Technology teachers need a hand-powered hydraulic fighting arm that pupils aged ten and up build themselves and then use in table-top bouts. It shows how water carries force from a player's hand to a moving arm. The arm lifts and sweeps sideways, each movement under its own hand control, so that it can catch an opponent's arm and throw it aside. Pupils will want to change the geometry and try again. It stands unfixed on a table and should not topple when the arm reaches the end of its travel. It should look like a fighter with some character.

It must build with classroom stock: 5 mm wooden dowel rod, #10-24 × 1 in screws (4.83 mm), and vinyl tube of 1/8 in bore and 3/16 in outside.

The maker is a small teaching-kit firm. Its presses take only tools that open and shut in a straight line, and it packs loose pieces, with no assembly staff.

| Target | Value |
|---|---|
| Volume | 20,000 kits a year |
| Cost of parts | at most $6 a kit |
| New production tools | at most 12 |
| Base, to stand in the contest field | within 350 × 180 mm |
| Contest mass, filled, with controls | at most 250 g |
| Reach from the sideways turning axis | at least 280 mm |
| Height of tip over table, arm straight ahead | down to 100 mm or lower, up to 250 mm or higher |
| Sideways sweep | at least 60° |
| Payload at tip | 30 g |
| Opponent's push down on tip | 1 N, without damage |
| Player's force on a control | at most 10 N |
| Water pressure | 3 bar, no leak or burst |
| Steps for changing the geometry | 10 mm or finer |

## Design

**Lifting by suction sets the limits**

A closed water circuit pushes well but draws badly, since suction cannot pass one atmosphere. One direction of each axis has to draw. I let the lift draw, so the arm's worst load meets the weaker direction and everything else follows from that.

The worst lift is at the bottom of the travel, where the tip is 280 mm ahead of the mast's pivot. The payload asks 0.29 N × 280 mm = 0.08 N·m, and the arm's own weight about 0.10 N·m more: 0.18 N·m in all.

With a 10 mm bore the area is 78.5 mm². Suction of 0.9 bar gives 7.1 N; less 0.9 N for the seal and a sixth for the greased guide, 5.1 N is left. An 8 mm bore has 50 mm² and gives 4.5 N before any friction, which is too little.

**A mast that tilts and a boom that swings**

The mast tilts on a dowel across a ladder-shaped base, and the boom swings on top of it. The mast is two strips, 40 mm over their outsides, with the lift cylinder hung between them by a peg on each side. A single strip would load the cylinder from one side only.

The boom is one strip. A second would add about 11 g and take the robot past the 250 g limit, and its weight would use up the lift's margin.

The lift's triangle has sides of 52.5 mm from pivot to anchor dowel and 67.5 mm from pivot to pegs. At the bottom its lever is 39.6 mm, so 5.1 N gives 0.20 N·m against the 0.18 needed. With the anchor one hole nearer, the lever at the stop drops to 33 mm and the torque to 0.17 N·m, which fails.

The swing's triangle has sides of 50 and 60 mm. Gravity asks at most about 0.07 N·m there, at the near end, where 5.1 N on a 51 mm lever gives 0.26.

**One strip, one hole, one block**

Pupils need fine steps, and the maker can pay for few tools. So one ABS strip of 302.5 × 10 × 5 mm, with 40 holes at 7.5 mm, serves as rail, mast strip and boom. The mast strips have one hole reamed to 5.5 mm; the boom has one drilled to 7 mm.

All 40 holes are moulded with eight teeth, 4.8 mm over the tips. They grip a 5 mm dowel, let a 4.6 mm peg turn, and take a #10 screw. A 4 mm land would hold a screw by its thread, but no dowel or peg could pass it, so nuts hold the screws in the strips. The spare blocks' screws have one each, outside the rails. The swing piston's screw has two, one on each face of the boom. They clamp the boom between them, and the piston's head stays free to turn between the upper nut and the screw's head.

One moulded block, 25 × 10 × 10 mm, makes the joints at the mast's top and the boom's tip, and two spares sit on the rails. Its cross hole would normally need a side core. Three wedge blades from the two mould halves form it instead.

Under 1 N at the tip and its own weight, the boom is weakest at the hole next to its pivot: about 390 N·mm / 18 mm³ = 22 MPa, roughly half of what ABS bears, before the notches between the teeth and the weld line beside the hole are counted.

**Cylinders made for the job**

Bought syringes would save three moulds, but they have no pegs and would need brackets at every joint. I mould the barrel in PP with pegs and screw holes in its flange. It draws along its axis, with a parallel polished core, so the bore needs no finishing. At 3 bar the wall, 0.8 mm at its thinnest, carries 0.3 × 5 / 0.8 = 1.9 MPa. The end, 1 mm at its middle, carries about 1.3 × 0.3 × (5 / 1)² = 9.8 MPa, and up to twice that beside the nozzle's passage; PP bears about 30.

The pistons are ABS, all from one mould; the two working ones have one hole reamed. A hollow EPDM cap on each nose seals with two ribs. One #6 screw in each flange stands 1 mm into the way of the piston's guide disc, so no piston can be pulled out.

**Where each movement ends**

The frame has no stops. Each axis ends where a guide disc meets its stop screw, first in the working cylinder and at the other end in the hand cylinder. The amount of water therefore sets the second end.

The lift runs from 6.7° forward of upright to 54° behind it. With less water in the circuit it could reach 63°, but that moves the weight nearer the floor's rear edge. The swing runs from 18° to the far side to 55° to the near side.

**Keeping the boom's pins parallel**

The boom, the swing barrel's peg and the piston's screw must turn about parallel lines. Both blocks on the mast are set at the same slope. The piston's head lies over the nut on top of the boom, so the boom has to sit 2.7 mm above its block. A shouldered acetal sleeve lifts it there. The pivot screw clamps the sleeve, and the boom turns on a 6.8 mm journal without being pinched.

**Tip and floor**

Two polystyrene forks, 87 mm from screw to tine tips, hook under the opponent's arm. They are dished about their screw, so they nest at any angle. A red ABS holder caps them and carries a 25 mm wiggle eye.

The floor is single-face corrugated board with a die-cut yellow face, 5 mm thick in all. The mast's feet and the piston's head dip below the rails, so it has three windows. The ties lie in dents in its back, so it stands flat. A blue card mat lies under the robot and stays out of contests.

**Tubes and bought parts**

There is no wiring. Two 610 mm vinyl tubes hang free, with slack for both axes. Each end stretches over a 4.2 mm nozzle, and the rim of a #4 screw pinches it there. Screws, nuts, cable ties, board, tube and eye are bought. Dowels are sawn maple, and two soft sleeves keep the lift piston centred on its dowel.

**Building and servicing**

The circuits come first, away from wood and card. Pistons are sealed, greased and put into their barrels, and the stop screws go in. Each pair of cylinders is filled under water before its tube is pushed on and pinched. The mast closes round the lift cylinder, then the rails close round the mast, with each dowel pressed flush. Floor, top blocks, boom and swing cylinder follow, and the two hand cylinders are bolted together last. To change a seal in a hand cylinder, free its tube, take out its stop screw and draw the piston; the circuit must then be filled again. The swing piston must first be unscrewed from the boom. The lift piston turns on a dowel between the rails, so its seal takes more work to reach.

**Check against the brief**

The change called for below is not yet in the model: it keeps the lift's present amount of water and the mast's present place on the rails.

- Base: met, 302.5 × 171 mm over the tips of the spare blocks' screws.
- Mass: to be tested. The estimate is 209 g dry plus 34 g of tube and water, 243 g, which leaves little to spare.
- Reach: met, 320 mm.
- Tip height: met, 74 to 284 mm with the boom straight ahead.
- Sweep: met, 73°.
- Steps: met, 7.5 mm at every hole. Lands in holes 9 and 21 would save three nuts, about 4 g, but a dowel or peg would have to skip them, a step of 15 mm.
- Tools: met, eight moulds, two card dies and at most one die each for the soft sleeves and the bought board. Separate strips and pistons would add three and pass the limit.
- Payload: to be tested. The lift needs 4.6 N, or about 4.8 with pin friction, against 5.1. A dry guide would leave too little, so the grease matters.
- Hand force: to be tested. The worst lift asks about 7.6 N at the control before its guide's friction.
- Push of 1 N: boom and joint are to be tested. Moulded booms must take the push many times without a crack at the hole next to the pivot. Each top block holds its slope by the friction of one bolt. With the boom level, 0.41 N·m / (0.3 × 4 mm) asks about 340 N of clamp, which must still be there after the ABS has crept under the bolt. Low down, the push also beats suction and drives the arm onto its stop.
- Pressure: the barrel's wall and end are met, at no more than about 20 MPa against 30; seals and tube joints are to be tested.
- Toppling: missed when the mast is slammed, otherwise to be tested. At full tilt with the boom swung in, the centre of mass is an estimated 18 to 22 mm ahead of the floor's rear edge. Tipping takes about 4 mJ at 22 mm but only 2.7 at 18, and a stop from 60 mm/s at the piston gives 2.5, so even a normal stop isn't sure to hold; a slammed mast can topple it. Before release the lift must get more water, so that the mast stops sooner; how much has to be found by slamming it at several fills. If the tip's 250 mm sets the limit first, the mast must also move forward along the rails, but only as far as the robot still stands when the arm is slammed down onto its low stop.
- Building by pupils from classroom stock: to be tested. The teeth squeeze a 5 mm dowel by 0.2 mm; the thickest rods must go in at a ten-year-old's strength, and the thinnest must still grip.
- Cost: not costed. All parts must be priced at 20,000 kits a year, against the $6, before release. The shared strip and piston moulds, the block without a side core and the card floor serve it.

design.py (build123d, millimetres) builds the pieces and their assembly, and ends with product, the parts list, where each made piece names the folder of its shop programs. Its other words: bodies: what moves as one, the first standing still; joins: how the copies of a body hold; joints: a tree, each at 0 in the pose drawn; holds_by: the pair that keeps a setting, or hand, or load; flexible: thin and springy; stops: copies that meet at the end of a range; loops: pins that close a linkage; couples: gears, screws, belts and cables; cables: drawn only; order: each copy with the way it comes from, and how far; show: about six seconds of the product at work; tube: a soft hose that may be pinched shut; in_place: wound, tied or threaded where it sits; yearly: how many are made in a year; spec: the ratings, loads, sizes and flows of such a product; drives: what moves each axis; tools: tool points with their payload. Part 1 of 2:

FILE: design.py
"""Judo-Bot: a classroom fighting arm of perforated strips and dowels, worked through two closed water circuits."""

from functools import cache
from math import acos, asin, atan2, cos, degrees, hypot, pi, radians, sin, sqrt, tan

from build123d import *


# The kit's grid and its toothed hole, which grips a 5 mm dowel, passes a barrel's peg or a #10 screw, and runs free on a dowel once reamed
PITCH = 7.5
TEETH = 8
TOOTH_D = 4.8  # over the tips of the teeth
ROOT_D = 5.4
GROOVE_W = 1.3
MOUTH_D = 6.4
LEAD_IN = 0.8
REAM_D = 5.5
LAND_D, LAND_GROOVE_W, LAND_GROOVE_L = 4, 0.9, 1.2  # where a #10 screw must hold without a nut
DOWEL_D = 5
DRAFT = 0.6
PLAY = 0.1  # between faces that turn on each other

# One moulded strip serves as rail, mast strip and boom; holes count from 1, at the base's front and at the pivots of mast and boom
HOLES = 40
STRIP_W, STRIP_T = 10, 5
STRIP_SPAN = (HOLES - 1) * PITCH
STRIP_EDGE_R = 0.4
PIVOT_HOLE, ANCHOR_HOLE, SPARE_HOLE = 25, 32, 21
TIE_HOLES = [(2, 1), (36, 1), (13, -1), (36, -1)]  # hole, side
SPACER_HOLES = (4, 37)
PEG_HOLE = 10
ARM_HOLE = 9
BASE_W, MAST_W = 150, 40

# Block
BLOCK_L, BLOCK_W, BLOCK_H = 25, 10, 10
CROSS_D = 4.9
SLOT_W, SLOT_DEPTH = 5.2, 2.6
SHUT_OFF = 3  # the lean of the faces on which the mould's blades close
END_GROOVE_R = 0.7
RELIEF_D = 5.6  # the teeth of one hole end at half depth, and a peg's bead snaps behind them

# Sleeves: the soft slide stops stretch 9% over their dowel
SLEEVE_D, SLEEVE_BORE, SLEEVE_L = 8, 4.6, 12

# The boom turns on a shouldered sleeve, which its screw clamps to the block
SHOULDER_D, JOURNAL_D, BOOM_BORE = 9.6, 6.8, 7

# Barrel; z runs from the middle of the flange to the nozzle
BORE = 10  # finished by a polished, parallel core
BARREL_D, BARREL_L = 13, 78.5
BARREL_DRAFT = 0.55  # outside only
END_WALL, END_CONE = 1, 1.6
FLANGE_L, FLANGE_W, FLANGE_T, FLANGE_R = 36, 29.6, 6.5, 3
FLANGE_WALL, FLANGE_WEB = 1.3, 1.6
FLANGE_HOLE_X, FLANGE_HOLE_Y = 1.5 * PITCH, PITCH
FLANGE_BOSS_D = 7.8
STOP_HOLE_X, STOP_HOLE_D, STOP_BOSS_D = 8, 2.8, 6  # for a #6 stop screw, whose head stands 1 into the guide disc's way
PEG_D, PEG_L, PEG_ROOT = 4.6, 6.4, 0.6  # a pivot, with 0.2 of play in the teeth
BEAD_D, BEAD_W, BEAD_RAMP, BEAD_LAND = 5, 2.4, 0.4, 0.1  # two lobes at the peg's tip
NOZZLE_X, NOZZLE_L, NOZZLE_D, NOZZLE_BORE = -2.9, 10.5, 4.2, 2.2  # stretches vinyl tube of 1/8 in bore by 25 to 31%
SHROUD_R, SHROUD_WALL = 2.9, 0.9
BOSS_X, BOSS_L, BOSS_D, PILOT_D = 2.75, 8.5, 5.9, 2.3  # for a #4 tapping screw, whose rim pinches the tube's wall to 0.4 on the nozzle, 2 short of its tip

# Piston; x runs from the holes in its head to the nose
HEAD_L, HEAD_W, HEAD_T, HEAD_R = 8.5, 16, 8, 1.5
STEM_W, STEM_H, STEM_WALL, STEM_WEB = 7, 7.3, 1.3, 1.6
STEM_R = 0.45  # the corners guide in the bore, as the discs do
NOSE_X, GUIDE_X = 98, 87  # both discs stay in the bore, so 11.5 of the piston is guided at the least
DISC_D, DISC_T = 9.8, 1.3
NECK_D, NECK_L, BUTTON_D, BUTTON_L, BUTTON_LEAD = 5.9, 1.8, 7.2, 3.2, 0.9  # the neck backs the seal's lip and rear rib under pressure
VOLUME, TICK_VOLUME = 4500, 250  # mm3
TICK_W, TICK_DEPTH = 1, 0.25

# Seal, a syringe's stopper of 50 Shore A. Its thin skirt floats round the button and its lip lies on the neck, so the ribs press on the bore with 7 N in all,
# at 0.4 to 0.5 MPa; greased with silicone it drags 0.7 N, and 0.9 under full suction
SEAL_L = 5.6
SEAL_D, SEAL_RIB_D, SEAL_RIB_W, SEAL_RIBS = 9.4, 10.4, 1.1, (0.4, 3.5)  # as moulded, before the bore closes it by 4%
SEAL_AIR, SEAL_CATCH = 0.3, 0.5  # round the button and behind it

# Floor, a yellow face laminated to single-face A-flute board, and the mat under it
LINER_T, BOARD_T = 0.25, 5
FLUTE_PITCH, FLUTE_R = 9, 1.2
FLOOR_FRONT, FLOOR_REAR, FLOOR_W = -185, 112, 156
FLOOR_CUT = [(-100, -FLOOR_W / 2), (-130, -40), (-168, 18), (FLOOR_FRONT, 26)]
FOOT_WINDOW, HEAD_WINDOW = (14, 7), (18, 10)  # where the mast's feet and the piston's head would crush the board
HEAD_WINDOW_X = 49
TIE_HOLE_D = 4
DENT_W = 3  # each tie lies in a dent of the board's back, so the whole floor stands on the mat
MAT_T = 0.3
MAT_OUTLINE = [(-108, 136), (-135, 77), (-178, 77), (-176, 13), (-198, -22), (-172, -33), (-125, -70), (-112, -123), (-38, -120), (28, -143), (65, -125), (147, -102), (143, 0), (146, 123), (-78, 122)]

# Fork and its holder; the screw is at the origin and the tines point along -y
FORK_T, FORK_L, FORK_TOP = 2, 87, 5.5
FORK_NECK_W, FORK_NECK_END = 9.5, 20
FORK_W, FORK_WIDEST = 25.5, 42
TINE_ROOT, TINE_GAP, TINE_PITCH, TIP_PITCH, TIP_W = 49, 2, 6.3, 5.2, 1.7
FORK_FLAT, FORK_DISH = 22, 4
RIM_W, RIM_H, GAP_RIM_W = 1.8, 0.4, 0.9  # the raised edge round the fork's bowl and between its tines
HOLDER_W, HOLDER_TOP, HOLDER_DROP, HOLDER_WALL = 18, 8, 17, 1.4
HOLDER_LIP_DROP = 3
EYE_DROP, SEAT_D = 9.5, 8  # the ring that the eye is glued to
CLEAR_D = 5

# Bought parts
SCREW_D, SCREW_L, SCREW_PITCH, SCREW_HEAD_D, SCREW_HEAD_H = 4.83, 25.4, 1.058, 9.4, 3.3  # #10-24 x 1 in, pan head, ASME B18.6.3
NUT_AF, NUT_H = 9.5, 3.1  # #10-24 machine screw nut
TRUSS_D, TRUSS_L, TRUSS_PITCH, TRUSS_HEAD_D, TRUSS_HEAD_H = 2.85, 7.9, 1.06, 6.5, 1.7  # #4 x 5/16 in, truss head, ASME B18.6.3
STOP_D, STOP_L, STOP_PITCH, STOP_HEAD_D, STOP_HEAD_H = 3.5, 6.35, 1.27, 8.1, 2.2  # #6 x 1/4 in, truss head, ASME B18.6.3
TIE_W, TIE_T, TIE_HEAD = 2.5, 1, (4.7, 3.6, 5)
EYE_D, EYE_H, EYE_WALL, PUPIL_D = 25, 4.5, 0.4, 14.5
TUBE_D, TUBE_BORE, TUBE_END_L = 4.8, 3.2, 13  # 3/16 x 1/8 in vinyl, 610 long
SWELL_D, SWELL_BORE = 5.3, 3.8  # where the nozzle stretches it

MAST_TILT = 6  # behind upright
BLOCK_SLOPE = 19.5  # both blocks alike, so that the boom's three pins are parallel
BOOM_SWING = 17  # to the far side
FORK_TURNS = (-24, -6)  # front fork, rear fork; from square to the boom
HOLDER_TURN = -19
HAND_OUT = (46, 34)  # lift, swing: from the piston's holes to the middle of the flange; the fill sets it, and the lift's keeps the robot from tipping back
HAND_SPIN = -90  # the stop screw keeps the stem square to the flange
CONTROL_AT, CONTROL_YAW, CONTROL_PITCH, CONTROL_ROLL = (121, -196, 28.5), -15.5, 10, -28

# The free run of each tube, from its working barrel to its hand barrel, and the body that each point moves with
LIFT_RUN = [("lift barrel", (-22, 0, 177)), ("mast", (-10, 0, 190)), ("mast", (16, 4, 195)), ("mast", (58, 30, 172)), ("mast", (94, 72, 117)), ("base", (71, 48, 71)), ("base", (26, -16, 58)),
            ("base", (-2, -46, 45)), ("base", (-30, -80, 30)), ("base", (-48, -103, 14)), ("base", (-41, -124, 4)), ("base", (-25, -146, 3)), ("base", (-4, -162, 3)), ("base", (17, -166, 7))]
SWING_RUN = [("swing barrel", (73, -118, 328)), ("mast", (88, -128, 305)), ("mast", (98, -126, 260)), ("mast", (95, -106, 201)), ("mast", (76, -86, 164)), ("mast", (40, -66, 151)),
             ("mast", (-8, -56, 136)), ("base", (-46, -62, 109)), ("base", (-76, -82, 70)), ("base", (-78, -110, 39)), ("base", (-55, -135, 19)), ("base", (-32, -146, 10)), ("base", (-8, -148, 6)), ("base", (16, -148, 3))]

# Sizes that follow
BOARD_Z = MAT_T
AXIS_Z = BOARD_Z + BOARD_T + STRIP_W / 2
RAIL_Y, MAST_Y = (BASE_W - STRIP_T) / 2, (MAST_W - STRIP_T) / 2
BLOCK_Y = (MAST_W + BLOCK_W) / 2
BORE_Z = (BLOCK_H + FLANGE_W) / 2 + PLAY  # of the swing barrel, over the blocks' bolts
BOOM_Z = BORE_Z - HEAD_T / 2 - PLAY - NUT_H - STRIP_T / 2  # a nut lies between the piston's head and the boom
SHOULDER_L = BOOM_Z - (STRIP_T + BLOCK_H) / 2 - PLAY
BEAD_AT = BLOCK_H / 2 + PLAY  # from the flange
BORE_END = BARREL_L - END_WALL  # the tip of its cone
SEAL_CONE = END_CONE * SEAL_D / BORE
PISTON_HOME = NOSE_X + SEAL_L + SEAL_CONE - BORE_END
PISTON_STOP = GUIDE_X - DISC_T + FLANGE_T / 2  # as far as it stands out with its guide disc on the stop screw
BORE_AREA = pi * BORE**2 / 4
ON_BASE = (Align.CENTER, Align.CENTER, Align.MIN)


def hole_x(hole):
    """Where a rail's hole lies along the base."""
    return (hole - PIVOT_HOLE) * PITCH


def along(hole):
    """Where a hole lies along its strip."""
    return (hole - 1) * PITCH


def hole_core(section, depth, draft, mouth, throat, lead):
    """What a moulded hole takes out of a wall of that depth: narrowest at the parting, with a lead-in at each end."""
    with BuildPart() as core:
        extrude(Plane.XY.offset(depth / 2) * section, amount=-depth / 2, taper=draft)
        with Locations((0, 0, depth / 2 - lead)):
            Cone(throat / 2, mouth / 2, lead, align=ON_BASE)
        mirror(about=Plane.XY)
    return core.part


@cache
def toothed_hole(depth, draft=0, tooth_d=TOOTH_D, groove_w=GROOVE_W):
    flare = depth / 2 * tan(radians(draft))
    with BuildSketch() as section:
        Circle(tooth_d / 2 + flare)
        with PolarLocations(ROOT_D / 4, TEETH):
            SlotOverall(ROOT_D / 2 + flare, groove_w + flare)
    return hole_core(section.sketch, depth, draft, MOUTH_D, tooth_d - PLAY, LEAD_IN)


@cache
def pilot_hole(d, depth, draft=0):
    with BuildSketch() as section:
        Circle(d / 2 + depth / 2 * tan(radians(draft)))
    return hole_core(section.sketch, depth, draft, d + LEAD_IN, d, LEAD_IN / 2)


@cache
def screw_hole(depth, draft=0):
    """A toothed hole whose teeth close to a plain land, in which a #10 screw cuts a full thread."""
    with BuildPart() as core:
        add(toothed_hole(depth, draft, LAND_D, LAND_GROOVE_W))
        Cylinder(MOUTH_D / 2, depth - 2 * LAND_GROOVE_L, mode=Mode.SUBTRACT)
        add(pilot_hole(LAND_D, depth, draft))
    return core.part


@cache
def make_rail():
    """The strip as it leaves the mould, with hole 1 at the origin."""
    with BuildPart() as strip:
        with BuildSketch():
            with Locations((STRIP_SPAN / 2, 0)):
                RectangleRounded(STRIP_SPAN + STRIP_W, STRIP_W, 2 * STRIP_EDGE_R)
        extrude(amount=STRIP_T / 2, both=True, taper=DRAFT)
        levels = strip.edges().group_by(Axis.Z)
        fillet(levels[0] + levels[-1], STRIP_EDGE_R)
        add([Pos(along(n), 0) * toothed_hole(STRIP_T) for n in range(1, HOLES + 1)], mode=Mode.SUBTRACT)
    return strip.part


def reamed(moulding, d=REAM_D, y=0):
    """The moulding with the teeth reamed out of its pivot hole."""
    with BuildPart() as part:
        add(moulding)
        with Locations((0, y)):
            Cylinder(d / 2, HEAD_T, mode=Mode.SUBTRACT)
    return part.part


def make_mast_strip():
    return reamed(make_rail())


def make_boom():
    return reamed(make_rail(), BOOM_BORE)


def block_blade(side):
    """A third of the cross hole with the slot that leads to it: from above in the middle (side 0), from below at each face (1, -1). Each is a wedge."""
    thick, turn = BLOCK_W - 2 * SLOT_DEPTH, 0 if side else 180
    with BuildPart() as blade:
        with BuildSketch(Plane.XZ):
            Circle(CROSS_D / 2)
            Trapezoid(SLOT_W, BLOCK_H / 2, degrees(atan2(BLOCK_H, SLOT_W - CROSS_D)), rotation=turn, align=(Align.CENTER, Align.MAX))
        extrude(amount=BLOCK_W, both=True)
        with BuildSketch(Plane.YZ):
            with Locations((side * thick, 0)):
                Trapezoid(thick + BLOCK_H * tan(radians(SHUT_OFF)), BLOCK_H, 90 - SHUT_OFF, rotation=turn)
        extrude(amount=SLOT_W, both=True, mode=Mode.INTERSECT)
    return blade.part


def make_block():
    """Two slots from below and a pocket from above meet to form the cross hole, so the mould needs no slide."""
    with BuildPart() as block:
        with BuildSketch():
            RectangleRounded(BLOCK_L, BLOCK_W, 2 * STRIP_EDGE_R)
            with GridLocations(BLOCK_L, 0, 2, 1):
                Circle(END_GROOVE_R, mode=Mode.SUBTRACT)
        extrude(amount=BLOCK_H / 2, both=True, taper=DRAFT)
        with Locations((PITCH, 0)):
            add(toothed_hole(BLOCK_H, DRAFT), mode=Mode.SUBTRACT)
            Cone(RELIEF_D / 2, RELIEF_D / 2 + BLOCK_H / 2 * tan(radians(DRAFT)), BLOCK_H / 2, align=ON_BASE, mode=Mode.SUBTRACT)
        with Locations((-PITCH, 0)):
            add(screw_hole(BLOCK_H, DRAFT), mode=Mode.SUBTRACT)
        for side in (-1, 0, 1):
            add(block_blade(side), mode=Mode.SUBTRACT)
    return block.part


def make_dowel(length):
    with BuildPart() as dowel:
        Cylinder(DOWEL_D / 2, length)
    return dowel.part


def make_cross_dowel():
    return make_dowel(BASE_W)


def make_mast_spacer():
    return make_dowel(MAST_W)


def make_stop_sleeve():
    with BuildPart() as sleeve:
        Cylinder(SLEEVE_D / 2, SLEEVE_L, align=ON_BASE)
        Hole(SLEEVE_BORE / 2)
    return sleeve.part


def make_boom_sleeve():
    """The origin is the middle of the shoulder; the journal is 0.2 longer than the boom is thick, and the screw's head seats on it."""
    with BuildPart() as sleeve:
        Cylinder(SHOULDER_D / 2, SHOULDER_L)
        with Locations((0, 0, SHOULDER_L / 2)):
            Cylinder(JOURNAL_D / 2, STRIP_T + 2 * PLAY, align=ON_BASE)
        chamfer(sleeve.edges().sort_by(Axis.Z)[-1], 0.3)
        Hole(CLEAR_D / 2)
    return sleeve.part


def flange_coring():
    """What is cored out of the flange's front, between its rim, bosses and ribs."""
    with BuildSketch(Plane.XY.offset(FLANGE_T / 2)) as pockets:
        Rectangle(FLANGE_L - 2 * FLANGE_WALL, FLANGE_W - 2 * FLANGE_WALL)
        Circle(BARREL_D / 2, mode=Mode.SUBTRACT)
        with GridLocations(2 * FLANGE_HOLE_X, 2 * FLANGE_HOLE_Y, 2, 2):
            Circle(FLANGE_BOSS_D / 2, mode=Mode.SUBTRACT)
        with GridLocations(2 * STOP_HOLE_X, 0, 2, 1):
            Circle(STOP_BOSS_D / 2, mode=Mode.SUBTRACT)
            Rectangle(STOP_BOSS_D - 1, 2 * FLANGE_HOLE_Y - FLANGE_WALL, mode=Mode.SUBTRACT)
        with GridLocations(2 * FLANGE_HOLE_X, FLANGE_W, 2, 2):
            Rectangle(FLANGE_WALL, FLANGE_W - 2 * FLANGE_HOLE_Y, mode=Mode.SUBTRACT)
        with GridLocations(FLANGE_L, 2 * FLANGE_HOLE_Y, 2, 2):
            Rectangle(FLANGE_L - 2 * FLANGE_HOLE_X, FLANGE_WALL, mode=Mode.SUBTRACT)
        fillet(pockets.vertices(), 0.5)
    return extrude(pockets.sketch, amount=FLANGE_WEB - FLANGE_T, taper=DRAFT)


def bore_core():
    """The mould's polished pin for the bore; its tip forms the nozzle's passage and is steadied in the cavity."""
    mouth, tail = -FLANGE_T / 2, BORE_END - END_CONE
    passage = END_CONE + END_WALL + NOZZLE_L
    with BuildPart() as pin:
        with BuildSketch(Plane.XZ):
            Polygon((0, mouth), ((BORE + LEAD_IN) / 2, mouth), (BORE / 2, mouth + LEAD_IN), (BORE / 2, tail), (0, BORE_END), align=None)
        revolve(axis=Axis.Z)
        with Locations((NOZZLE_X, 0, tail)):
            Cone(NOZZLE_BORE / 2 + passage * tan(radians(DRAFT)), NOZZLE_BORE / 2, passage, align=ON_BASE)
    return pin.part


def peg():
    """Along z from the flange's side; the two lobes of the bead near its tip snap behind the teeth of a hole."""
    shank, bead, end, crest = PEG_D / 2, BEAD_D / 2, PEG_D / 2 - PLAY, BEAD_AT + BEAD_RAMP
    with BuildPart() as part:
        with BuildSketch(Plane.XZ):
            Polygon((0, BEAD_AT), (shank, BEAD_AT), (bead, crest), (bead, crest + BEAD_LAND), (end, PEG_L), (0, PEG_L), align=None)
        revolve(axis=Axis.Z)
        Box(2 * BEAD_D, BEAD_W, PEG_L, align=ON_BASE, mode=Mode.INTERSECT)
        with BuildSketch(Plane.XZ):
            Polygon((0, -PLAY), (shank + PEG_ROOT, -PLAY), (shank, PEG_ROOT - PLAY), (shank, crest + BEAD_LAND), (end, PEG_L), (0, PEG_L), align=None)
        revolve(axis=Axis.Z)
    return part.part


def make_barrel():
    front = FLANGE_T / 2
    with BuildPart() as barrel:
        with BuildSketch():
            RectangleRounded(FLANGE_L, FLANGE_W, FLANGE_R)
        extrude(amount=front, both=True, taper=DRAFT)
        add(flange_coring(), mode=Mode.SUBTRACT)
        with Locations(*[facing(-FLANGE_HOLE_X, side * FLANGE_W / 2, 0, side) for side in (1, -1)]):
            add(peg())
        with Locations((0, 0, front)):
            Cone(BARREL_D / 2, BARREL_D / 2 - (BARREL_L - front) * tan(radians(BARREL_DRAFT)), BARREL_L - front, align=ON_BASE)

        # Nozzle in its half shroud, and the boss for the screw that pinches the tube
        with BuildSketch(Plane.XY.offset(BARREL_L)):
            with Locations((NOZZLE_X, 0)):
                Circle(SHROUD_R + SHROUD_WALL)
                Rectangle(BARREL_D, BARREL_D, align=(Align.MAX, Align.CENTER), mode=Mode.SUBTRACT)
                Rectangle(BOSS_X - NOZZLE_X, BOSS_D, align=(Align.MIN, Align.CENTER))
            with Locations((BOSS_X, 0)):
                Circle(BOSS_D / 2)
            with Locations((NOZZLE_X, 0)):
                Circle(SHROUD_R, mode=Mode.SUBTRACT)
        extrude(amount=BOSS_L, taper=DRAFT)
        with Locations((NOZZLE_X, 0, BARREL_L)):
            Cone(NOZZLE_D / 2, NOZZLE_D / 2 - NOZZLE_L * tan(radians(DRAFT)), NOZZLE_L, align=ON_BASE)
        chamfer(barrel.edges().sort_by(Axis.Z)[-1], 0.4)
        with Locations((BOSS_X, 0, BARREL_L)):
            Cone(PILOT_D / 2 - BOSS_L * tan(radians(DRAFT)), PILOT_D / 2, BOSS_L, align=ON_BASE, mode=Mode.SUBTRACT)

        # Bore and passage, and the flange's holes
        add(bore_core(), mode=Mode.SUBTRACT)
        with GridLocations(2 * FLANGE_HOLE_X, 2 * FLANGE_HOLE_Y, 2, 2):
            add(toothed_hole(FLANGE_T), mode=Mode.SUBTRACT)
        with GridLocations(2 * STOP_HOLE_X, 0, 2, 1):
            add(pilot_hole(STOP_HOLE_D, FLANGE_T, DRAFT), mode=Mode.SUBTRACT)
    return barrel.part


@cache
def make_hand_piston():
    """The piston as it leaves the mould: an H-section stem with a quarter-millilitre scale on its web, which ends short of the guide disc."""
    root, disc = HEAD_L / 2, NOSE_X - DISC_T
    with BuildPart() as piston:
        with BuildSketch():
            with Locations((GUIDE_X, 0), (NOSE_X, 0)):
                Rectangle(DISC_T, 2 * DISC_D, align=(Align.MAX, Align.CENTER))
        extrude(amount=DISC_D, both=True, taper=DRAFT)
        Cylinder(DISC_D / 2, 3 * NOSE_X, rotation=(0, 90, 0), mode=Mode.INTERSECT)
        with BuildSketch(Plane.YZ):
            RectangleRounded(STEM_W, STEM_H, STEM_R)
        extrude(amount=disc + DISC_T / 2)
        with BuildSketch():
            RectangleRounded(HEAD_L, HEAD_W, HEAD_R)
        extrude(amount=HEAD_T / 2, both=True, taper=DRAFT)
        for side in (1, -1):
            with BuildSketch(Plane((0, 0, side * STEM_H / 2), x_dir=(1, 0, 0), z_dir=(0, 0, side))):
                for start, end in ((root, GUIDE_X - DISC_T), (GUIDE_X, disc)):
                    with Locations(((start + end) / 2, 0)):
                        RectangleRounded(end - start - 0.4, STEM_W - 2 * STEM_WALL, 0.5)
            extrude(amount=(STEM_WEB - STEM_H) / 2, taper=DRAFT, mode=Mode.SUBTRACT)
        with BuildSketch(Plane.XY):
            neck, tip = NOSE_X + NECK_L, NOSE_X + NECK_L + BUTTON_L
            Polygon((disc, 0), (tip, 0), (tip, BUTTON_D / 2 - BUTTON_LEAD), (tip - BUTTON_LEAD, BUTTON_D / 2), (neck, BUTTON_D / 2), (neck, NECK_D / 2), (NOSE_X - DISC_T / 2, NECK_D / 2), align=None)
        revolve(axis=Axis.X)
        first = PISTON_HOME - FLANGE_T / 2
        with Locations(*[(first + k * TICK_VOLUME / BORE_AREA, 0, side * STEM_WEB / 2) for k in range(VOLUME // TICK_VOLUME) for side in (1, -1)]):
            Box(TICK_W, STEM_W - 3 * STEM_WALL, 2 * TICK_DEPTH, mode=Mode.SUBTRACT)
        with GridLocations(0, PITCH, 1, 2):
            add(toothed_hole(HEAD_T, DRAFT), mode=Mode.SUBTRACT)
    return piston.part


def make_working_piston():
    return reamed(make_hand_piston(), y=PITCH / 2)


def make_seal():
    """A hollow cap with two ribs; its crown bears on the end of the piston's button, and its lip snaps behind it."""
    body, rib, pocket = SEAL_D / 2, SEAL_RIB_D / 2, NECK_L + BUTTON_L
    skirt, lip = BUTTON_D / 2 + SEAL_AIR, BUTTON_D / 2 - SEAL_CATCH
    with BuildPart() as seal:
        with BuildSketch(Plane.XZ):
            Polygon((lip, 0), (body, 0), (body, SEAL_L), (0, SEAL_L + SEAL_CONE), (0, pocket), (skirt - BUTTON_LEAD, pocket), (skirt, pocket - BUTTON_LEAD), (skirt, NECK_L), (lip, NECK_L), align=None)
            for start in SEAL_RIBS:
                with BuildLine():
                    ThreePointArc((body, start), (rib, start + SEAL_RIB_W / 2), (body, start + SEAL_RIB_W))
                    Line((body, start + SEAL_RIB_W), (body, start))
                make_face()
        revolve(axis=Axis.Z)
    return seal.part


def tie_spots():
    """Where the ties come up through the floor, just inside the rails."""
    return [(hole_x(hole), side * (RAIL_Y - STRIP_T / 2 - TIE_T)) for hole, side in TIE_HOLES]


FLOOR_OUTLINE = [(FLOOR_FRONT, FLOOR_W / 2), *FLOOR_CUT[::-1], (FLOOR_REAR, -FLOOR_W / 2), (FLOOR_REAR, FLOOR_W / 2)]
FLOOR_WINDOWS = [((0, MAST_Y), FOOT_WINDOW), ((0, -MAST_Y), FOOT_WINDOW), ((HEAD_WINDOW_X, 0), HEAD_WINDOW)]


def floor_plan():
    with BuildSketch() as plan:
        Polygon(*FLOOR_OUTLINE, align=None)
        for centre, size in FLOOR_WINDOWS:
            with Locations(centre):
                Rectangle(*size, mode=Mode.SUBTRACT)
        with Locations(*tie_spots()):
            Circle(TIE_HOLE_D / 2, mode=Mode.SUBTRACT)
    return plan.sketch


def make_floor_face():
    with BuildPart() as face:
        extrude(floor_plan(), amount=LINER_T)
    return face.part


def tie_dents(skin):
    """From each tie's hole to the floor's edge, as deep as the tie is thick, with so much card round it."""
    with BuildPart() as dents:
        for x, y in tie_spots():
            with Locations((x, y)):
                Box(DENT_W + 2 * skin, FLOOR_W / 2, TIE_T + skin, align=(Align.CENTER, Align.MIN if y > 0 else Align.MAX, Align.MIN))
    return dents.part


def make_floor_back():
    with BuildPart() as back:
        extrude(floor_plan(), amount=LINER_T)
        add(tie_dents(LINER_T))
        add(tie_dents(0), mode=Mode.SUBTRACT)
        extrude(floor_plan(), amount=BOARD_T, both=True, mode=Mode.INTERSECT)
    return back.part


def flute_flank():
    """The slope of a flute's flank in radians, and its straight length."""
    radius = FLUTE_R + LINER_T / 2
    rise = BOARD_T - 3 * LINER_T - 2 * radius
    span = hypot(FLUTE_PITCH / 2, rise)
    return atan2(rise, FLUTE_PITCH / 2) + asin(2 * radius / span), sqrt(span**2 - 4 * radius**2)


def make_floor_flute():
    """The corrugated middle ply; the floor's front and rear edges cut it in the middle of a flank."""
    slope, height = flute_flank()[0], BOARD_T - 2 * LINER_T
    turns = round(2 * (FLOOR_REAR - FLOOR_FRONT) / FLUTE_PITCH) + 1
    with BuildPart() as flute:
        with BuildSketch(Plane.XZ):
            with BuildLine():
                ends = []
                for skin in (1, -1):
                    arcs = []
                    for k in range(-1, turns):
                        up = 1 if k % 2 else -1
                        radius = FLUTE_R + LINER_T * (up == skin)
                        x, z = FLOOR_FRONT + (k + 0.5) * FLUTE_PITCH / 2, height / 2 + up * (height / 2 - FLUTE_R - LINER_T)
                        arcs.append([(x + radius * sin(a), z + up * radius * cos(a)) for a in (-slope, 0, slope)])
                        ThreePointArc(*arcs[-1])
                    for before, after in zip(arcs, arcs[1:]):
                        Line(before[-1], after[0])
                    ends.append((arcs[0][0], arcs[-1][-1]))
                for upper, lower in zip(*ends):
                    Line(upper, lower)
            make_face()
        extrude(amount=FLOOR_W, both=True)
        extrude(floor_plan(), amount=BOARD_T, both=True, mode=Mode.INTERSECT)
        with Locations((0, 0, -LINER_T)):
            add(tie_dents(LINER_T), mode=Mode.SUBTRACT)
    return flute.part


def make_mat():
    with BuildPart() as mat:
        with BuildSketch():
            Polygon(*MAT_OUTLINE, align=None)
        extrude(amount=MAT_T)
    return mat.part


def fork_dish(low, high):
    """A body of revolution about the fork's screw, between two heights over its back; any two forks nest at any angle."""
    rim, belly = FORK_L + 15, (FORK_FLAT + FORK_L) / 2
    with BuildPart() as dish:
        with BuildSketch(Plane.XZ):
            with BuildLine():
                for z in (low, high):
                    Line((0, z), (FORK_FLAT, z))
                    Spline((FORK_FLAT, z), (belly, z + FORK_DISH), (rim, z - FORK_DISH), tangents=[(1, 0), (1, -0.3)])
                Line((0, low), (0, high))
                Line((rim, low - FORK_DISH), (rim, high - FORK_DISH))
            make_face()
        revolve(axis=Axis.Z)
    return dish.part


def fork_plan():
    neck, half, gap, tip = FORK_NECK_W / 2, FORK_W / 2, TINE_GAP / 2, TIP_W / 2
    root, point = -TINE_ROOT - gap, tip - FORK_L
    with BuildSketch() as plan:
        with BuildLine() as right:
            CenterArc((0, FORK_TOP - neck), neck, 0, 90)
            Line((neck, FORK_TOP - neck), (neck, -FORK_NECK_END))
            Spline((neck, -FORK_NECK_END), (half, -FORK_WIDEST), tangents=[(0, -1), (0, -1)])
            SagittaArc((half, -FORK_WIDEST), (1.5 * TIP_PITCH + tip, point), 0.7)
            for x in (1.5 * TIP_PITCH, 0.5 * TIP_PITCH):
                CenterArc((x, point), tip, 180, 180)
            Line((1.5 * TIP_PITCH - tip, point), (TINE_PITCH + gap, root))
            CenterArc((TINE_PITCH, root), gap, 0, 180)
            Line((TINE_PITCH - gap, root), (0.5 * TIP_PITCH + tip, point))
            Line((0.5 * TIP_PITCH - tip, point), (gap, root))
            CenterArc((0, root), gap, 0, 90)
            mirror(right.line, Plane.YZ)
        make_face()
        Circle(CLEAR_D / 2, mode=Mode.SUBTRACT)
    return plan.sketch


def fork_bowl():
    """What lies sunk between the fork's rims."""
    neck, half, root = FORK_NECK_W / 2 - RIM_W, FORK_W / 2 - RIM_W, -TINE_ROOT - TINE_GAP / 2
    with BuildPart() as bowl:
        with BuildSketch():
            with BuildLine() as right:
                CenterArc((0, -FORK_NECK_END), neck, 0, 90)
                Spline((neck, -FORK_NECK_END), (half, -FORK_WIDEST - RIM_W / 2), tangents=[(0, -1), (0, -1)])
                Polyline((half, -FORK_WIDEST - RIM_W / 2), (half - RIM_H, root), (0, root))
                mirror(right.line, Plane.YZ)
            make_face()
            with Locations(*[(k * TINE_PITCH, root) for k in (-1, 0, 1)]):
                Circle(TINE_GAP / 2 + GAP_RIM_W, mode=Mode.SUBTRACT)
        extrude(amount=3 * FORK_DISH, both=True)
        add(fork_dish(FORK_T - RIM_H, 2 * FORK_T), mode=Mode.INTERSECT)
    return bowl.part


def make_fork():
    with BuildPart() as fork:
        extrude(fork_plan(), amount=3 * FORK_DISH, both=True)
        add(fork_dish(0, FORK_T), mode=Mode.INTERSECT)
        add(fork_bowl(), mode=Mode.SUBTRACT)
    return fork.part


def make_fork_holder():
    """A cap over the forks' stubs, with a seat that brings the eye level with the screw's head."""
    with BuildPart() as holder:
        with BuildSketch():
            with Locations((0, (HOLDER_TOP - HOLDER_LIP_DROP) / 2)):
                RectangleRounded(HOLDER_W, HOLDER_TOP + HOLDER_LIP_DROP, 1)
            with Locations((0, (SEAT_D / 2 - HOLDER_DROP) / 2)):
                SlotCenterToCenter(HOLDER_DROP - SEAT_D / 2, SEAT_D + 2, rotation=90)
        extrude(amount=HOLDER_WALL)
        with BuildSketch() as lip:
            with Locations((0, (HOLDER_TOP - HOLDER_LIP_DROP) / 2)):
                RectangleRounded(HOLDER_W, HOLDER_TOP + HOLDER_LIP_DROP, 1)
            with Locations((0, -HOLDER_WALL)):
                RectangleRounded(HOLDER_W - 2 * HOLDER_WALL, 2 * HOLDER_TOP, 0.5, mode=Mode.SUBTRACT)
        extrude(lip.sketch, amount=0.3 - 2 * FORK_T, taper=DRAFT)
        with BuildSketch(Plane.XY.offset(HOLDER_WALL)):
            with Locations((0, SEAT_D / 2 - HOLDER_DROP)):
                Circle(SEAT_D / 2)
                Circle(SEAT_D / 2 - HOLDER_WALL, mode=Mode.SUBTRACT)
        extrude(amount=SCREW_HEAD_H + PLAY, taper=DRAFT)
        Hole(CLEAR_D / 2)
    return holder.part


def make_cross_head_screw(d, length, head_d, head_h, rim, tip_d, tip_l):
    """The origin is under the head, and the shank points to -z."""
    with BuildPart() as screw:
        with BuildSketch(Plane.XZ):
            with BuildLine():
                Polyline((head_d / 4, head_h), (0, head_h), (0, -length), (tip_d / 2, -length), (d / 2, tip_l - length), (d / 2, 0), (head_d / 2, 0), (head_d / 2, rim))
                SagittaArc((head_d / 2, rim), (head_d / 4, head_h), -head_h / 8)
            make_face()
        revolve(axis=Axis.Z)
        for plane in (Plane.XZ, Plane.YZ):
            with BuildSketch(plane):
                Polygon((-d / 2, head_h), (-d / 6, head_h / 4), (d / 6, head_h / 4), (d / 2, head_h), align=None)
            extrude(amount=d / 10, both=True, mode=Mode.SUBTRACT)
    return screw.part


def make_screw():
    return make_cross_head_screw(SCREW_D, SCREW_L, SCREW_HEAD_D, SCREW_HEAD_H, 1.4, 3.8, 0.5)


def make_tube_screw():
    return make_cross_head_screw(TRUSS_D, TRUSS_L, TRUSS_HEAD_D, TRUSS_HEAD_H, 0.6, 0.8, 2)


def make_stop_screw():
    return make_cross_head_screw(STOP_D, STOP_L, STOP_HEAD_D, STOP_HEAD_H, 0.7, 2.4, 1)


def make_nut():
    corner = NUT_AF / sqrt(3)
    with BuildPart() as nut:
        with BuildSketch():
            RegularPolygon(corner, 6)
        extrude(amount=NUT_H)
        with BuildSketch(Plane.XZ):
            Polygon((SCREW_D / 2, 0), (NUT_AF / 2 - 0.1, 0), (corner + 0.1, 0.5), (corner + 0.1, NUT_H - 0.5), (NUT_AF / 2 - 0.1, NUT_H), (SCREW_D / 2, NUT_H), align=None)
        revolve(axis=Axis.Z, mode=Mode.INTERSECT)
    return nut.part


def make_cable_tie():
    """Drawn closed through a rail's hole, round the floor's edge and up through the floor; y points out from the hole."""
    top, under = -sqrt(TOOTH_D**2 - TIE_W**2) / 2, TIE_T - STRIP_W / 2 - BOARD_T
    inside, edge = -STRIP_T / 2, FLOOR_W / 2 - RAIL_Y
    with BuildPart() as tie:
        with BuildSketch(Plane.YZ):
            loop = Polygon((inside, top), (inside, under), (edge, under), (edge, -STRIP_W / 2), (-inside, top), align=None)
            offset(amount=TIE_T)
            add(loop, mode=Mode.SUBTRACT)
        extrude(amount=TIE_W / 2, both=True)
        with BuildSketch(Plane.XZ.offset(-inside)):
            with Locations((0, top + TIE_T)):
                RectangleRounded(TIE_HEAD[0], TIE_HEAD[2], 1)
        extrude(amount=TIE_HEAD[1])
    return tie.part


def make_tube_end():
    """The part of a tube that is pushed over a nozzle and pinched by the screw's rim; the rest of it hangs free."""
    with BuildPart() as end:
        with BuildSketch(Plane.XZ):
            Polygon((SWELL_BORE / 2, 0), (SWELL_D / 2, 0), (SWELL_D / 2, NOZZLE_L), (TUBE_D / 2, TUBE_END_L), (TUBE_BORE / 2, TUBE_END_L), (SWELL_BORE / 2, NOZZLE_L), align=None)
        revolve(axis=Axis.Z)
    return end.part


def make_eye_back():
    with BuildPart() as back:
        Cylinder(EYE_D / 2, EYE_WALL, align=ON_BASE)
    return back.part


def make_eye_dome():
    with BuildPart() as dome:
        for wall, mode in ((0, Mode.ADD), (EYE_WALL, Mode.SUBTRACT)):
            with BuildSketch(Plane.XZ):
                Ellipse(EYE_D / 2 - wall, EYE_H - wall)
                Rectangle(EYE_D, EYE_D, align=(Align.MIN, Align.MIN), mode=Mode.INTERSECT)
            revolve(axis=Axis.Z, mode=mode)
    return dome.part


def make_pupil():
    with BuildPart() as pupil:
        Cylinder(PUPIL_D / 2, EYE_WALL, align=ON_BASE)
    return pupil.part


def facing(x, y, z, side):
    """A place whose z points along y (side 1) or -y (-1), and whose x stays x."""
    return Pos(x, y, z) * Rot(-90 * side, 0, 0)


def point(place, x=0, y=0, z=0):
    return (place * Pos(x, y, z)).position


def way(place, x, y, z):
    return (point(place, x, y, z) - place.position).normalized()


def piston_in(barrel, out, spin):
    """A piston whose holes stand so far behind the middle of that barrel's flange."""
    return barrel * Rot(0, 0, spin) * Plane((0, 0, -out), x_dir=(0, 0, 1), z_dir=(0, 1, 0)).location


def cylinder_between(peg, pin, axis, spin):
    """The barrel whose pegs turn at peg, how far its piston stands out, and the piston, whose reamed hole turns at pin."""
    offset, reach = FLANGE_HOLE_X + PITCH / 2 * cos(radians(spin)), peg - pin
    bore = reach.normalized().rotate(Axis((0, 0, 0), axis), degrees(asin(offset / reach.length)))
    barrel = Plane(peg, x_dir=axis.cross(bore), z_dir=bore).location * Pos(FLANGE_HOLE_X, 0, 0)
    out = sqrt(reach.length**2 - offset**2)
    return barrel, out, piston_in(barrel, out, spin)


# Where the links stand
ACROSS = Vector(0, 1, 0)
MAST = Pos(0, 0, AXIS_Z) * Rot(0, MAST_TILT, 0)
MAST_TOP = MAST * Pos(0, 0, STRIP_SPAN) * Rot(0, -MAST_TILT - BLOCK_SLOPE, 0)
SWING_AXIS = way(MAST_TOP, 0, 0, 1)
BOOM = MAST_TOP * Pos(-PITCH, BLOCK_Y, BOOM_Z) * Rot(0, 0, 180 - BOOM_SWING)
TIP = BOOM * Pos(STRIP_SPAN - PITCH, 0, (STRIP_T + BLOCK_H) / 2)
FORK_FACE = TIP * Rot(0, 0, 180) * facing(0, -BLOCK_W / 2, 0, -1)
HOLDER = FORK_FACE * Pos(0, 0, 2 * FORK_T) * Rot(0, 0, HOLDER_TURN)
EYE = HOLDER * Pos(0, -EYE_DROP, HOLDER_WALL + SCREW_HEAD_H + PLAY)
ANCHOR = Vector(hole_x(ANCHOR_HOLE), 0, AXIS_Z)
LIFT_PEG, SWING_PEG = point(MAST, z=along(PEG_HOLE)), point(MAST_TOP, -PITCH, -BLOCK_Y, BORE_Z)
ARM_PIN = point(BOOM, along(ARM_HOLE), 0, BORE_Z - BOOM_Z)
LIFT_BARREL, LIFT_OUT, LIFT_PISTON = cylinder_between(LIFT_PEG, ANCHOR, ACROSS, 0)
SWING_BARREL, SWING_OUT, SWING_PISTON = cylinder_between(SWING_PEG, ARM_PIN, -SWING_AXIS, 180)

# The hand barrels share one flange hole, and splay about it until the front flange clears the other barrel
HOLE_REACH = hypot(FLANGE_HOLE_X, FLANGE_HOLE_Y)
SPLAY = degrees(atan2(FLANGE_HOLE_Y, FLANGE_HOLE_X) - acos((FLANGE_L / 2 - FLANGE_HOLE_X + BARREL_D / 2 + PLAY) / HOLE_REACH))
LIFT_HAND = Pos(*CONTROL_AT) * Rot(0, 0, CONTROL_YAW) * Rot(0, -CONTROL_PITCH, 0) * Rot(CONTROL_ROLL, 0, 0) * Plane(origin=(0, 0, 0), x_dir=(0, -1, 0), z_dir=(-1, 0, 0)).location
CONTROL_BOLT = LIFT_HAND * Pos(-FLANGE_HOLE_X, FLANGE_HOLE_Y, 0)
SWING_HAND = CONTROL_BOLT * Rot(0, 0, 180 - SPLAY) * Pos(FLANGE_HOLE_X, FLANGE_HOLE_Y, FLANGE_T)
BARRELS = [LIFT_BARREL, SWING_BARREL, LIFT_HAND, SWING_HAND]
PISTONS = [LIFT_PISTON, SWING_PISTON, *[piston_in(hand, out, HAND_SPIN) for hand, out in zip(BARRELS[2:], HAND_OUT)]]


def tilt_at(stroke):
    base, arm, offset = ANCHOR.X, along(PEG_HOLE), FLANGE_HOLE_X + PITCH / 2
    return degrees(asin((base**2 + arm**2 - offset**2 - (LIFT_OUT - stroke) ** 2) / (2 * base * arm))) - MAST_TILT


def swing_at(stroke):
    base, arm, offset = 2 * BLOCK_Y, along(ARM_HOLE), FLANGE_HOLE_X - PITCH / 2
    return -degrees(asin((base**2 + arm**2 - offset**2 - (SWING_OUT - stroke) ** 2) / (2 * base * arm))) - BOOM_SWING

# Each circuit holds a little more than one stroke: its axis runs from where the working piston meets its stop screw to where the hand piston does
LIFT_STROKE, SWING_STROKE = [(working - PISTON_STOP, PISTON_STOP - hand) for hand, working in zip(HAND_OUT, (LIFT_OUT, SWING_OUT))]
TILT_RANGE, SWING_RANGE = [tilt_at(end) for end in LIFT_STROKE], [swing_at(end) for end in SWING_STROKE[::-1]]

if __name__ == "__main__":
    rail, mast_strip, boom, block = make_rail(), make_mast_strip(), make_boom(), make_block()
    cross_dowel, mast_spacer, stop_sleeve, boom_sleeve = make_cross_dowel(), make_mast_spacer(), make_stop_sleeve(), make_boom_sleeve()
    barrel, working_piston, hand_piston, seal = make_barrel(), make_working_piston(), make_hand_piston(), make_seal()
    face, flute, back, mat, fork, holder = make_floor_face(), make_floor_flute(), make_floor_back(), make_mat(), make_fork(), make_fork_holder()
    screw, nut, tube_screw, stop_screw, tube_end, tie = make_screw(), make_nut(), make_tube_screw(), make_stop_screw(), make_tube_end(), make_cable_tie()
    sides = (-1, 1)  # near, far
    assembly = Compound(children=[
        *[facing(hole_x(1), side * RAIL_Y, AXIS_Z, 1) * rail for side in sides],  # Rail
        *[facing(hole_x(hole), 0, AXIS_Z, 1) * cross_dowel for hole in (1, PIVOT_HOLE, ANCHOR_HOLE, HOLES)],  # Cross dowel
        *[facing(ANCHOR.X, side * (HEAD_T / 2 + PLAY), AXIS_Z, side) * stop_sleeve for side in sides],  # Stop sleeve
        Pos(0, 0, BOARD_Z + BOARD_T - LINER_T) * face,  # Floor face-1
        Pos(0, 0, BOARD_Z + LINER_T) * flute,  # Floor flute-1
        Pos(0, 0, BOARD_Z) * back,  # Floor back-1
        *[Pos(hole_x(hole), side * RAIL_Y, AXIS_Z) * Rot(0, 0, 90 - 90 * side) * tie for hole, side in TIE_HOLES],  # Cable tie
        Pos(0, 0, 0) * mat,  # Mat-1
        *[Pos(hole_x(SPARE_HOLE), side * (RAIL_Y - (STRIP_T + BLOCK_W) / 2), AXIS_Z) * block for side in sides],  # Block
        *[facing(hole_x(SPARE_HOLE), side * (RAIL_Y - STRIP_T / 2 - BLOCK_W), AXIS_Z, -side) * screw for side in sides],  # Screw
        *[MAST * facing(0, side * MAST_Y, 0, 1) * Rot(0, 0, -90) * mast_strip for side in sides],  # Mast strip
        *[MAST * facing(0, 0, along(hole), 1) * mast_spacer for hole in SPACER_HOLES],  # Mast spacer
        *[MAST_TOP * Pos(0, side * BLOCK_Y, 0) * Rot(180, 0, 90 - 90 * side) * block for side in sides],  # Block
        *[MAST_TOP * facing(0, side * (MAST_W / 2 + BLOCK_W), 0, side) * screw for side in sides],  # Screw
        *[MAST_TOP * facing(0, side * (MAST_W / 2 - STRIP_T), 0, -side) * nut for side in sides],  # Nut
        MAST_TOP * Pos(-PITCH, BLOCK_Y, (BLOCK_H + SHOULDER_L) / 2) * boom_sleeve,  # Boom sleeve-1
        BOOM * Pos(0, 0, STRIP_T / 2 + PLAY) * screw,  # Screw-5
        BOOM * boom,  # Boom-1
        BOOM * Pos(along(ARM_HOLE), 0, STRIP_T / 2 + NUT_H + HEAD_T + 2 * PLAY) * screw,  # Screw-6
        BOOM * Pos(along(ARM_HOLE), 0, -STRIP_T / 2 - NUT_H) * nut,  # Nut-3
        TIP * Rot(0, 0, 180) * block,  # Block-5
        TIP * Pos(PITCH, 0, BLOCK_H / 2) * screw,  # Screw-7
        BOOM * Pos(STRIP_SPAN, 0, -STRIP_T / 2 - NUT_H) * nut,  # Nut-4
        *[FORK_FACE * Pos(0, 0, FORK_T * layer) * Rot(0, 0, turn) * fork for layer, turn in zip((1, 0), FORK_TURNS)],  # Fork
        HOLDER * holder,  # Fork holder-1
        HOLDER * Pos(0, 0, HOLDER_WALL) * screw,  # Screw-8
        FORK_FACE * Pos(0, 0, -BLOCK_W - NUT_H) * nut,  # Nut-5
        EYE * make_eye_back(),  # Eye back-1
        EYE * Pos(0, 0, EYE_WALL) * make_eye_dome(),  # Eye dome-1
        EYE * Pos(0, (PUPIL_D - EYE_D) / 2 + 1, EYE_WALL) * make_pupil(),  # Pupil-1
        *[place * barrel for place in BARRELS],  # Barrel
        *[place * working_piston for place in PISTONS[:2]],  # Working piston
        *[place * hand_piston for place in PISTONS[2:]],  # Hand piston
        *[place * Pos(NOSE_X, 0, 0) * Rot(0, 90, 0) * seal for place in PISTONS],  # Seal
        *[place * Pos(NOZZLE_X, 0, BARREL_L) * tube_end for place in BARRELS],  # Tube end
        *[place * Pos(BOSS_X, 0, BARREL_L + BOSS_L) * tube_screw for place in BARRELS],  # Tube screw
        *[place * Pos(STOP_HOLE_X, 0, -FLANGE_T / 2) * Rot(180, 0, 0) * stop_screw for place in BARRELS],  # Stop screw
        CONTROL_BOLT * Pos(0, 0, -FLANGE_T / 2) * Rot(180, 0, 0) * screw,  # Screw-9
        CONTROL_BOLT * Pos(0, 0, 1.5 * FLANGE_T) * nut,  # Nut-6
        *[facing(hole_x(SPARE_HOLE), side * (RAIL_Y + STRIP_T / 2), AXIS_Z, side) * nut for side in sides],  # Nut
        BOOM * Pos(along(ARM_HOLE), 0, STRIP_T / 2) * nut,  # Nut-9
    ])

BLACK, RED, STEEL = "#17181a plastic", "#dd1326 plastic", "zinc steel"
tip = point(FORK_FACE * Rot(0, 0, FORK_TURNS[0]), 0, -FORK_L, 2 * FORK_T)


def copies(name, *numbers):
    return [f"{name}-{n}" for n in numbers]


def course(body, working, run, hand):
    """A tube's points, from its end on the barrel at working to its end on the barrel at hand."""
    z = BARREL_L + TUBE_END_L
    return [[body, point(working, NOZZLE_X, 0, z), way(working, 0, 0, 1)], *[list(spot) for spot in run], ["base", point(hand, NOZZLE_X, 0, z), way(hand, 0, 0, -1)]]


def tube(line):
    return {"d": TUBE_D, "finish": "#ffd21a plastic", "through": course(*line)}


def line_water(line, working_body, working_piston, hand_body, hand_piston):
    """The thread of water that links two seals through their nozzles and the tube."""
    body, working, run, hand = line
    face = NOSE_X + SEAL_L + SEAL_CONE
    return {"d": NOZZLE_BORE - 2 * PLAY, "finish": "#ff9408 plastic", "through": [
        [working_body, point(working_piston, face), way(working, 0, 0, 1)], [body, point(working, NOZZLE_X, 0, BORE_END), way(working, 0, 0, 1)],
        *course(*line),
        ["base", point(hand, NOZZLE_X, 0, BORE_END), way(hand, 0, 0, -1)], [hand_body, point(hand_piston, face), way(hand, 0, 0, -1)]]}


def water(barrel_body, barrel, piston_body, piston):
    """The dyed water between a seal and the end of its bore."""
    onward = way(barrel, 0, 0, 1)
    return {"d": BORE - 2 * PLAY, "finish": "#ff9408 plastic", "through": [[piston_body, point(piston, NOSE_X + SEAL_L), onward], [barrel_body, point(barrel, z=BORE_END - END_CONE), onward]]}


def put(names, source=None, travel=30):
    step = {"put": [names] if isinstance(names, str) else names}
    return step if source is None else {**step, "from": source, "travel": travel}


def cylinder_steps(group, n, piston):
    """The seal and the bore are greased with silicone before the barrel goes on."""
    nose = way(BARRELS[n - 1], 0, 0, 1)
    return {"group": group, "steps": [put(piston), put(f"Seal-{n}", nose, 10), put(f"Barrel-{n}", nose, 110), put(f"Stop screw-{n}", -nose, 10),
                                      put(f"Tube end-{n}", nose, 15), put(f"Tube screw-{n}", nose, 10)]}


NEAR, FAR, UP, DOWN = (0, -1, 0), (0, 1, 0), (0, 0, 1), (0, 0, -1)
LIFT_LINE, SWING_LINE = ("lift barrel", LIFT_BARREL, LIFT_RUN, LIFT_HAND), ("swing barrel", SWING_BARREL, SWING_RUN, SWING_HAND)
FORK_OUT = way(FORK_FACE, 0, 0, 1)

product = {
    "name": "Judo-Bot hydraulic arm",
    "yearly": 20000,
    "pieces": {
        "Rail": {"folder": "rail", "material": "ABS", "finish": BLACK},
        "Mast strip": {"folder": "mast_strip", "material": "ABS", "finish": BLACK},
        "Boom": {"folder": "boom", "material": "ABS", "finish": BLACK},
        "Block": {"folder": "block", "material": "ABS", "finish": BLACK},
        "Cross dowel": {"folder": "cross_dowel", "material": "maple", "finish": "maple"},
        "Mast spacer": {"folder": "mast_spacer", "material": "maple", "finish": "maple"},
        "Stop sleeve": {"folder": "stop_sleeve", "material": "rubber", "finish": "#e3cc1e rubber"},
        "Boom sleeve": {"folder": "boom_sleeve", "material": "acetal (POM)", "finish": BLACK},
        "Barrel": {"folder": "barrel", "material": "PP", "finish": "clear"},
        "Working piston": {"folder": "working_piston", "material": "ABS", "finish": RED},
        "Hand piston": {"folder": "hand_piston", "material": "ABS", "finish": RED},
        "Seal": {"folder": "seal", "material": "rubber EPDM", "finish": "black rubber"},
        "Floor face": {"folder": "floor_face", "material": "card", "finish": "#ecd94a card"},
        "Floor flute": {"bought": "single-face corrugated board, A flute, cut to size", "material": "card", "finish": "#9a7850 card"},
        "Floor back": {"bought": "single-face corrugated board, A flute, cut to size", "material": "card", "finish": "#9a7850 card"},
        "Mat": {"folder": "mat", "material": "card", "finish": "#4db4e6 card"},
        "Fork": {"folder": "fork", "material": "PS", "finish": "#ffa90a plastic"},
        "Fork holder": {"folder": "fork_holder", "material": "ABS", "finish": RED},
        "Screw": {"bought": "pan head screw #10-24 x 1 in, cross recess, zinc plated", "material": "steel", "finish": STEEL, "grams": 4,
                  "threads": [{"male": True, "d": SCREW_D, "pitch": -SCREW_PITCH, "from": [0, 0, 0], "to": [0, 0, -SCREW_L]}]},
        "Nut": {"bought": "hexagon nut #10-24, zinc plated", "material": "steel", "finish": STEEL,
                "threads": [{"male": False, "d": SCREW_D, "pitch": -SCREW_PITCH, "from": [0, 0, 0], "to": [0, 0, NUT_H]}]},
        "Tube screw": {"bought": "truss head tapping screw #4 x 5/16 in, zinc plated", "material": "steel", "finish": STEEL,
                       "threads": [{"male": True, "d": TRUSS_D, "pitch": -TRUSS_PITCH, "from": [0, 0, 0], "to": [0, 0, -TRUSS_L]}]},
        # The flange has a hole for one on each side of the bore; the control screw covers the inner one, and one stops the piston
        "Stop screw": {"bought": "truss head tapping screw #6 x 1/4 in, zinc plated", "material": "steel", "finish": STEEL,
                       "threads": [{"male": True, "d": STOP_D, "pitch": -STOP_PITCH, "from": [0, 0, 0], "to": [0, 0, -STOP_L]}]},
        "Tube end": {"bought": "soft vinyl tube 3/16 x 1/8 in", "material": "silicone", "finish": "#ffd21a plastic", "tube": TUBE_D, "flexible": True},
        "Cable tie": {"bought": "cable tie 2.5 x 100, nylon, 80 N", "material": "pa66", "finish": "#12823c plastic", "grams": 0.3, "flexible": True},
        "Eye back": {"bought": "wiggle eye 25 mm", "material": "PS", "finish": "white plastic", "grams": 0.3},
        "Eye dome": {"bought": "wiggle eye 25 mm", "material": "PET", "finish": "clear", "grams": 0.3},
        "Pupil": {"bought": "wiggle eye 25 mm", "material": "PS", "finish": "black plastic", "grams": 0.1},
    },
    "bodies": {
        "base": [],
        "mast": [*copies("Mast strip", 1, 2), *copies("Mast spacer", 1, 2), *copies("Block", 3, 4), *copies("Screw", 3, 4, 5), *copies("Nut", 1, 2), "Boom sleeve-1"],
        "boom": ["Boom-1", "Block-5", *copies("Screw", 6, 7, 8), *copies("Nut", 3, 4, 5, 9), *copies("Fork", 1, 2), "Fork holder-1", "Eye back-1", "Eye dome-1", "Pupil-1"],
        "lift barrel": ["Barrel-1", "Tube end-1", "Tube screw-1", "Stop screw-1"],
        "lift piston": ["Working piston-1", "Seal-1"],
        "swing barrel": ["Barrel-2", "Tube end-2", "Tube screw-2", "Stop screw-2"],
        "swing piston": ["Working piston-2", "Seal-2"],
        "lift control": ["Hand piston-1", "Seal-3"],
        "swing control": ["Hand piston-2", "Seal-4"],
    },
    "joins": [
        *[[dowel, rail, "press"] for dowel in copies("Cross dowel", 1, 2, 3, 4) for rail in copies("Rail", 1, 2)],
        *[[spacer, strip, "press"] for spacer in copies("Mast spacer", 1, 2) for strip in copies("Mast strip", 1, 2)],
        *[[sleeve, "Cross dowel-3", "press"] for sleeve in copies("Stop sleeve", 1, 2)],
        ["Floor face-1", "Floor flute-1", "glue"],
        *[[f"Cable tie-{k + 1}", held, "tie"] for k, (hole, side) in enumerate(TIE_HOLES) for held in (f"Rail-{1 + (side > 0)}", "Floor back-1")],
        ["Floor back-1", "Mat-1", "rests"],
        *[[f"Seal-{k + 1}", piston, "snap"] for k, piston in enumerate(copies("Working piston", 1, 2) + copies("Hand piston", 1, 2))],
        *[[f"Tube end-{n}", f"Barrel-{n}", "press"] for n in (1, 2, 3, 4)],
        ["Eye back-1", "Fork holder-1", "glue"],
    ],
    # Let go, the friction of each circuit's two seals holds the empty arm near upright; further out or under load the player's hand holds it through the water
    "joints": [
        {"name": "tilt", "type": "hinge", "on": "base", "moves": "mast", "at": MAST.position, "axis": ACROSS, "range": TILT_RANGE, "holds_by": ["Seal-1", "Barrel-1"]},
        {"name": "swing", "type": "hinge", "on": "mast", "moves": "boom", "at": BOOM.position, "axis": -SWING_AXIS, "range": SWING_RANGE, "holds_by": ["Seal-2", "Barrel-2"]},
        {"name": "lift pegs", "type": "hinge", "on": "mast", "moves": "lift barrel", "at": LIFT_PEG, "axis": ACROSS},
        {"name": "lift stroke", "type": "slide", "on": "lift barrel", "moves": "lift piston", "at": LIFT_BARREL.position, "axis": way(LIFT_BARREL, 0, 0, 1), "range": LIFT_STROKE},
        {"name": "swing peg", "type": "hinge", "on": "mast", "moves": "swing barrel", "at": point(MAST_TOP, -PITCH, -BLOCK_Y, 0), "axis": SWING_AXIS},
        {"name": "swing stroke", "type": "slide", "on": "swing barrel", "moves": "swing piston", "at": SWING_BARREL.position, "axis": way(SWING_BARREL, 0, 0, 1), "range": SWING_STROKE},
        {"name": "lift hand", "type": "slide", "on": "base", "moves": "lift control", "at": LIFT_HAND.position, "axis": way(LIFT_HAND, 0, 0, -1), "range": LIFT_STROKE},
        {"name": "swing hand", "type": "slide", "on": "base", "moves": "swing control", "at": SWING_HAND.position, "axis": way(SWING_HAND, 0, 0, -1), "range": SWING_STROKE},
    ],
    # The frame has no stops: each axis ends where a guide disc of its circuit meets its stop screw.
    # The base may not be fixed down, so the lift's fill ends the tilt at 54 deg behind upright. With the boom swung right in, the filled robot (187 g
    # without mat and controls) then has its centre of mass 22 ahead of the floor's rear edge: it takes 4 mJ to tip, and a stop from full speed gives 2.5
    "stops": [
        {"joint": "tilt", "at": TILT_RANGE[0], "between": ["Working piston-1", "Stop screw-1"]},
        {"joint": "tilt", "at": TILT_RANGE[1], "between": ["Hand piston-1", "Stop screw-3"]},
        {"joint": "swing", "at": SWING_RANGE[0], "between": ["Hand piston-2", "Stop screw-4"]},
        {"joint": "swing", "at": SWING_RANGE[1], "between": ["Working piston-2", "Stop screw-2"]},
    ],
    "loops": [
        {"between": ["lift piston", "base"], "at": ANCHOR, "axis": ACROSS},
        {"between": ["swing piston", "boom"], "at": ARM_PIN, "axis": SWING_AXIS},
    ],
    "couples": [
        {"follows": "lift hand", "drive": "lift stroke", "ratio": 1, "cable": True},
        {"follows": "swing hand", "drive": "swing stroke", "ratio": 1, "cable": True},
    ],
    # A player's hand is the motor, and both ratings are for drawing, which lifts: 0.9 bar of suction (rated) or 0.98 (peak) on 78.5 mm2, less 0.9 N for the seal,
    # less a sixth for the greased guide at its shortest under the pegs' offset. The payload asks 4.6 N at the low end; a push of 10 N gives 7
    "drives": [
        {"joint": "lift stroke", "by": ["Barrel-1", "Working piston-1"], "rated": 5.1, "peak": 5.7, "speed": 60},
        {"joint": "swing stroke", "by": ["Barrel-2", "Working piston-2"], "rated": 5.1, "peak": 5.7, "speed": 60},
    ],
    "tools": [{"on": "Fork-1", "at": tip, "payload_kg": 0.03}],
    # No electrics: each axis has one closed water circuit, hand barrel - tube - working barrel, at 1.3 bar for a push of 10 N
    "cables": [
        tube(LIFT_LINE),
        tube(SWING_LINE),
        line_water(LIFT_LINE, "lift piston", PISTONS[0], "lift control", PISTONS[2]),
        line_water(SWING_LINE, "swing piston", PISTONS[1], "swing control", PISTONS[3]),
        *[water(*column) for column in zip(("lift barrel", "swing barrel", "base", "base"), BARRELS, ("lift piston", "swing piston", "lift control", "swing control"), PISTONS)],
    ],
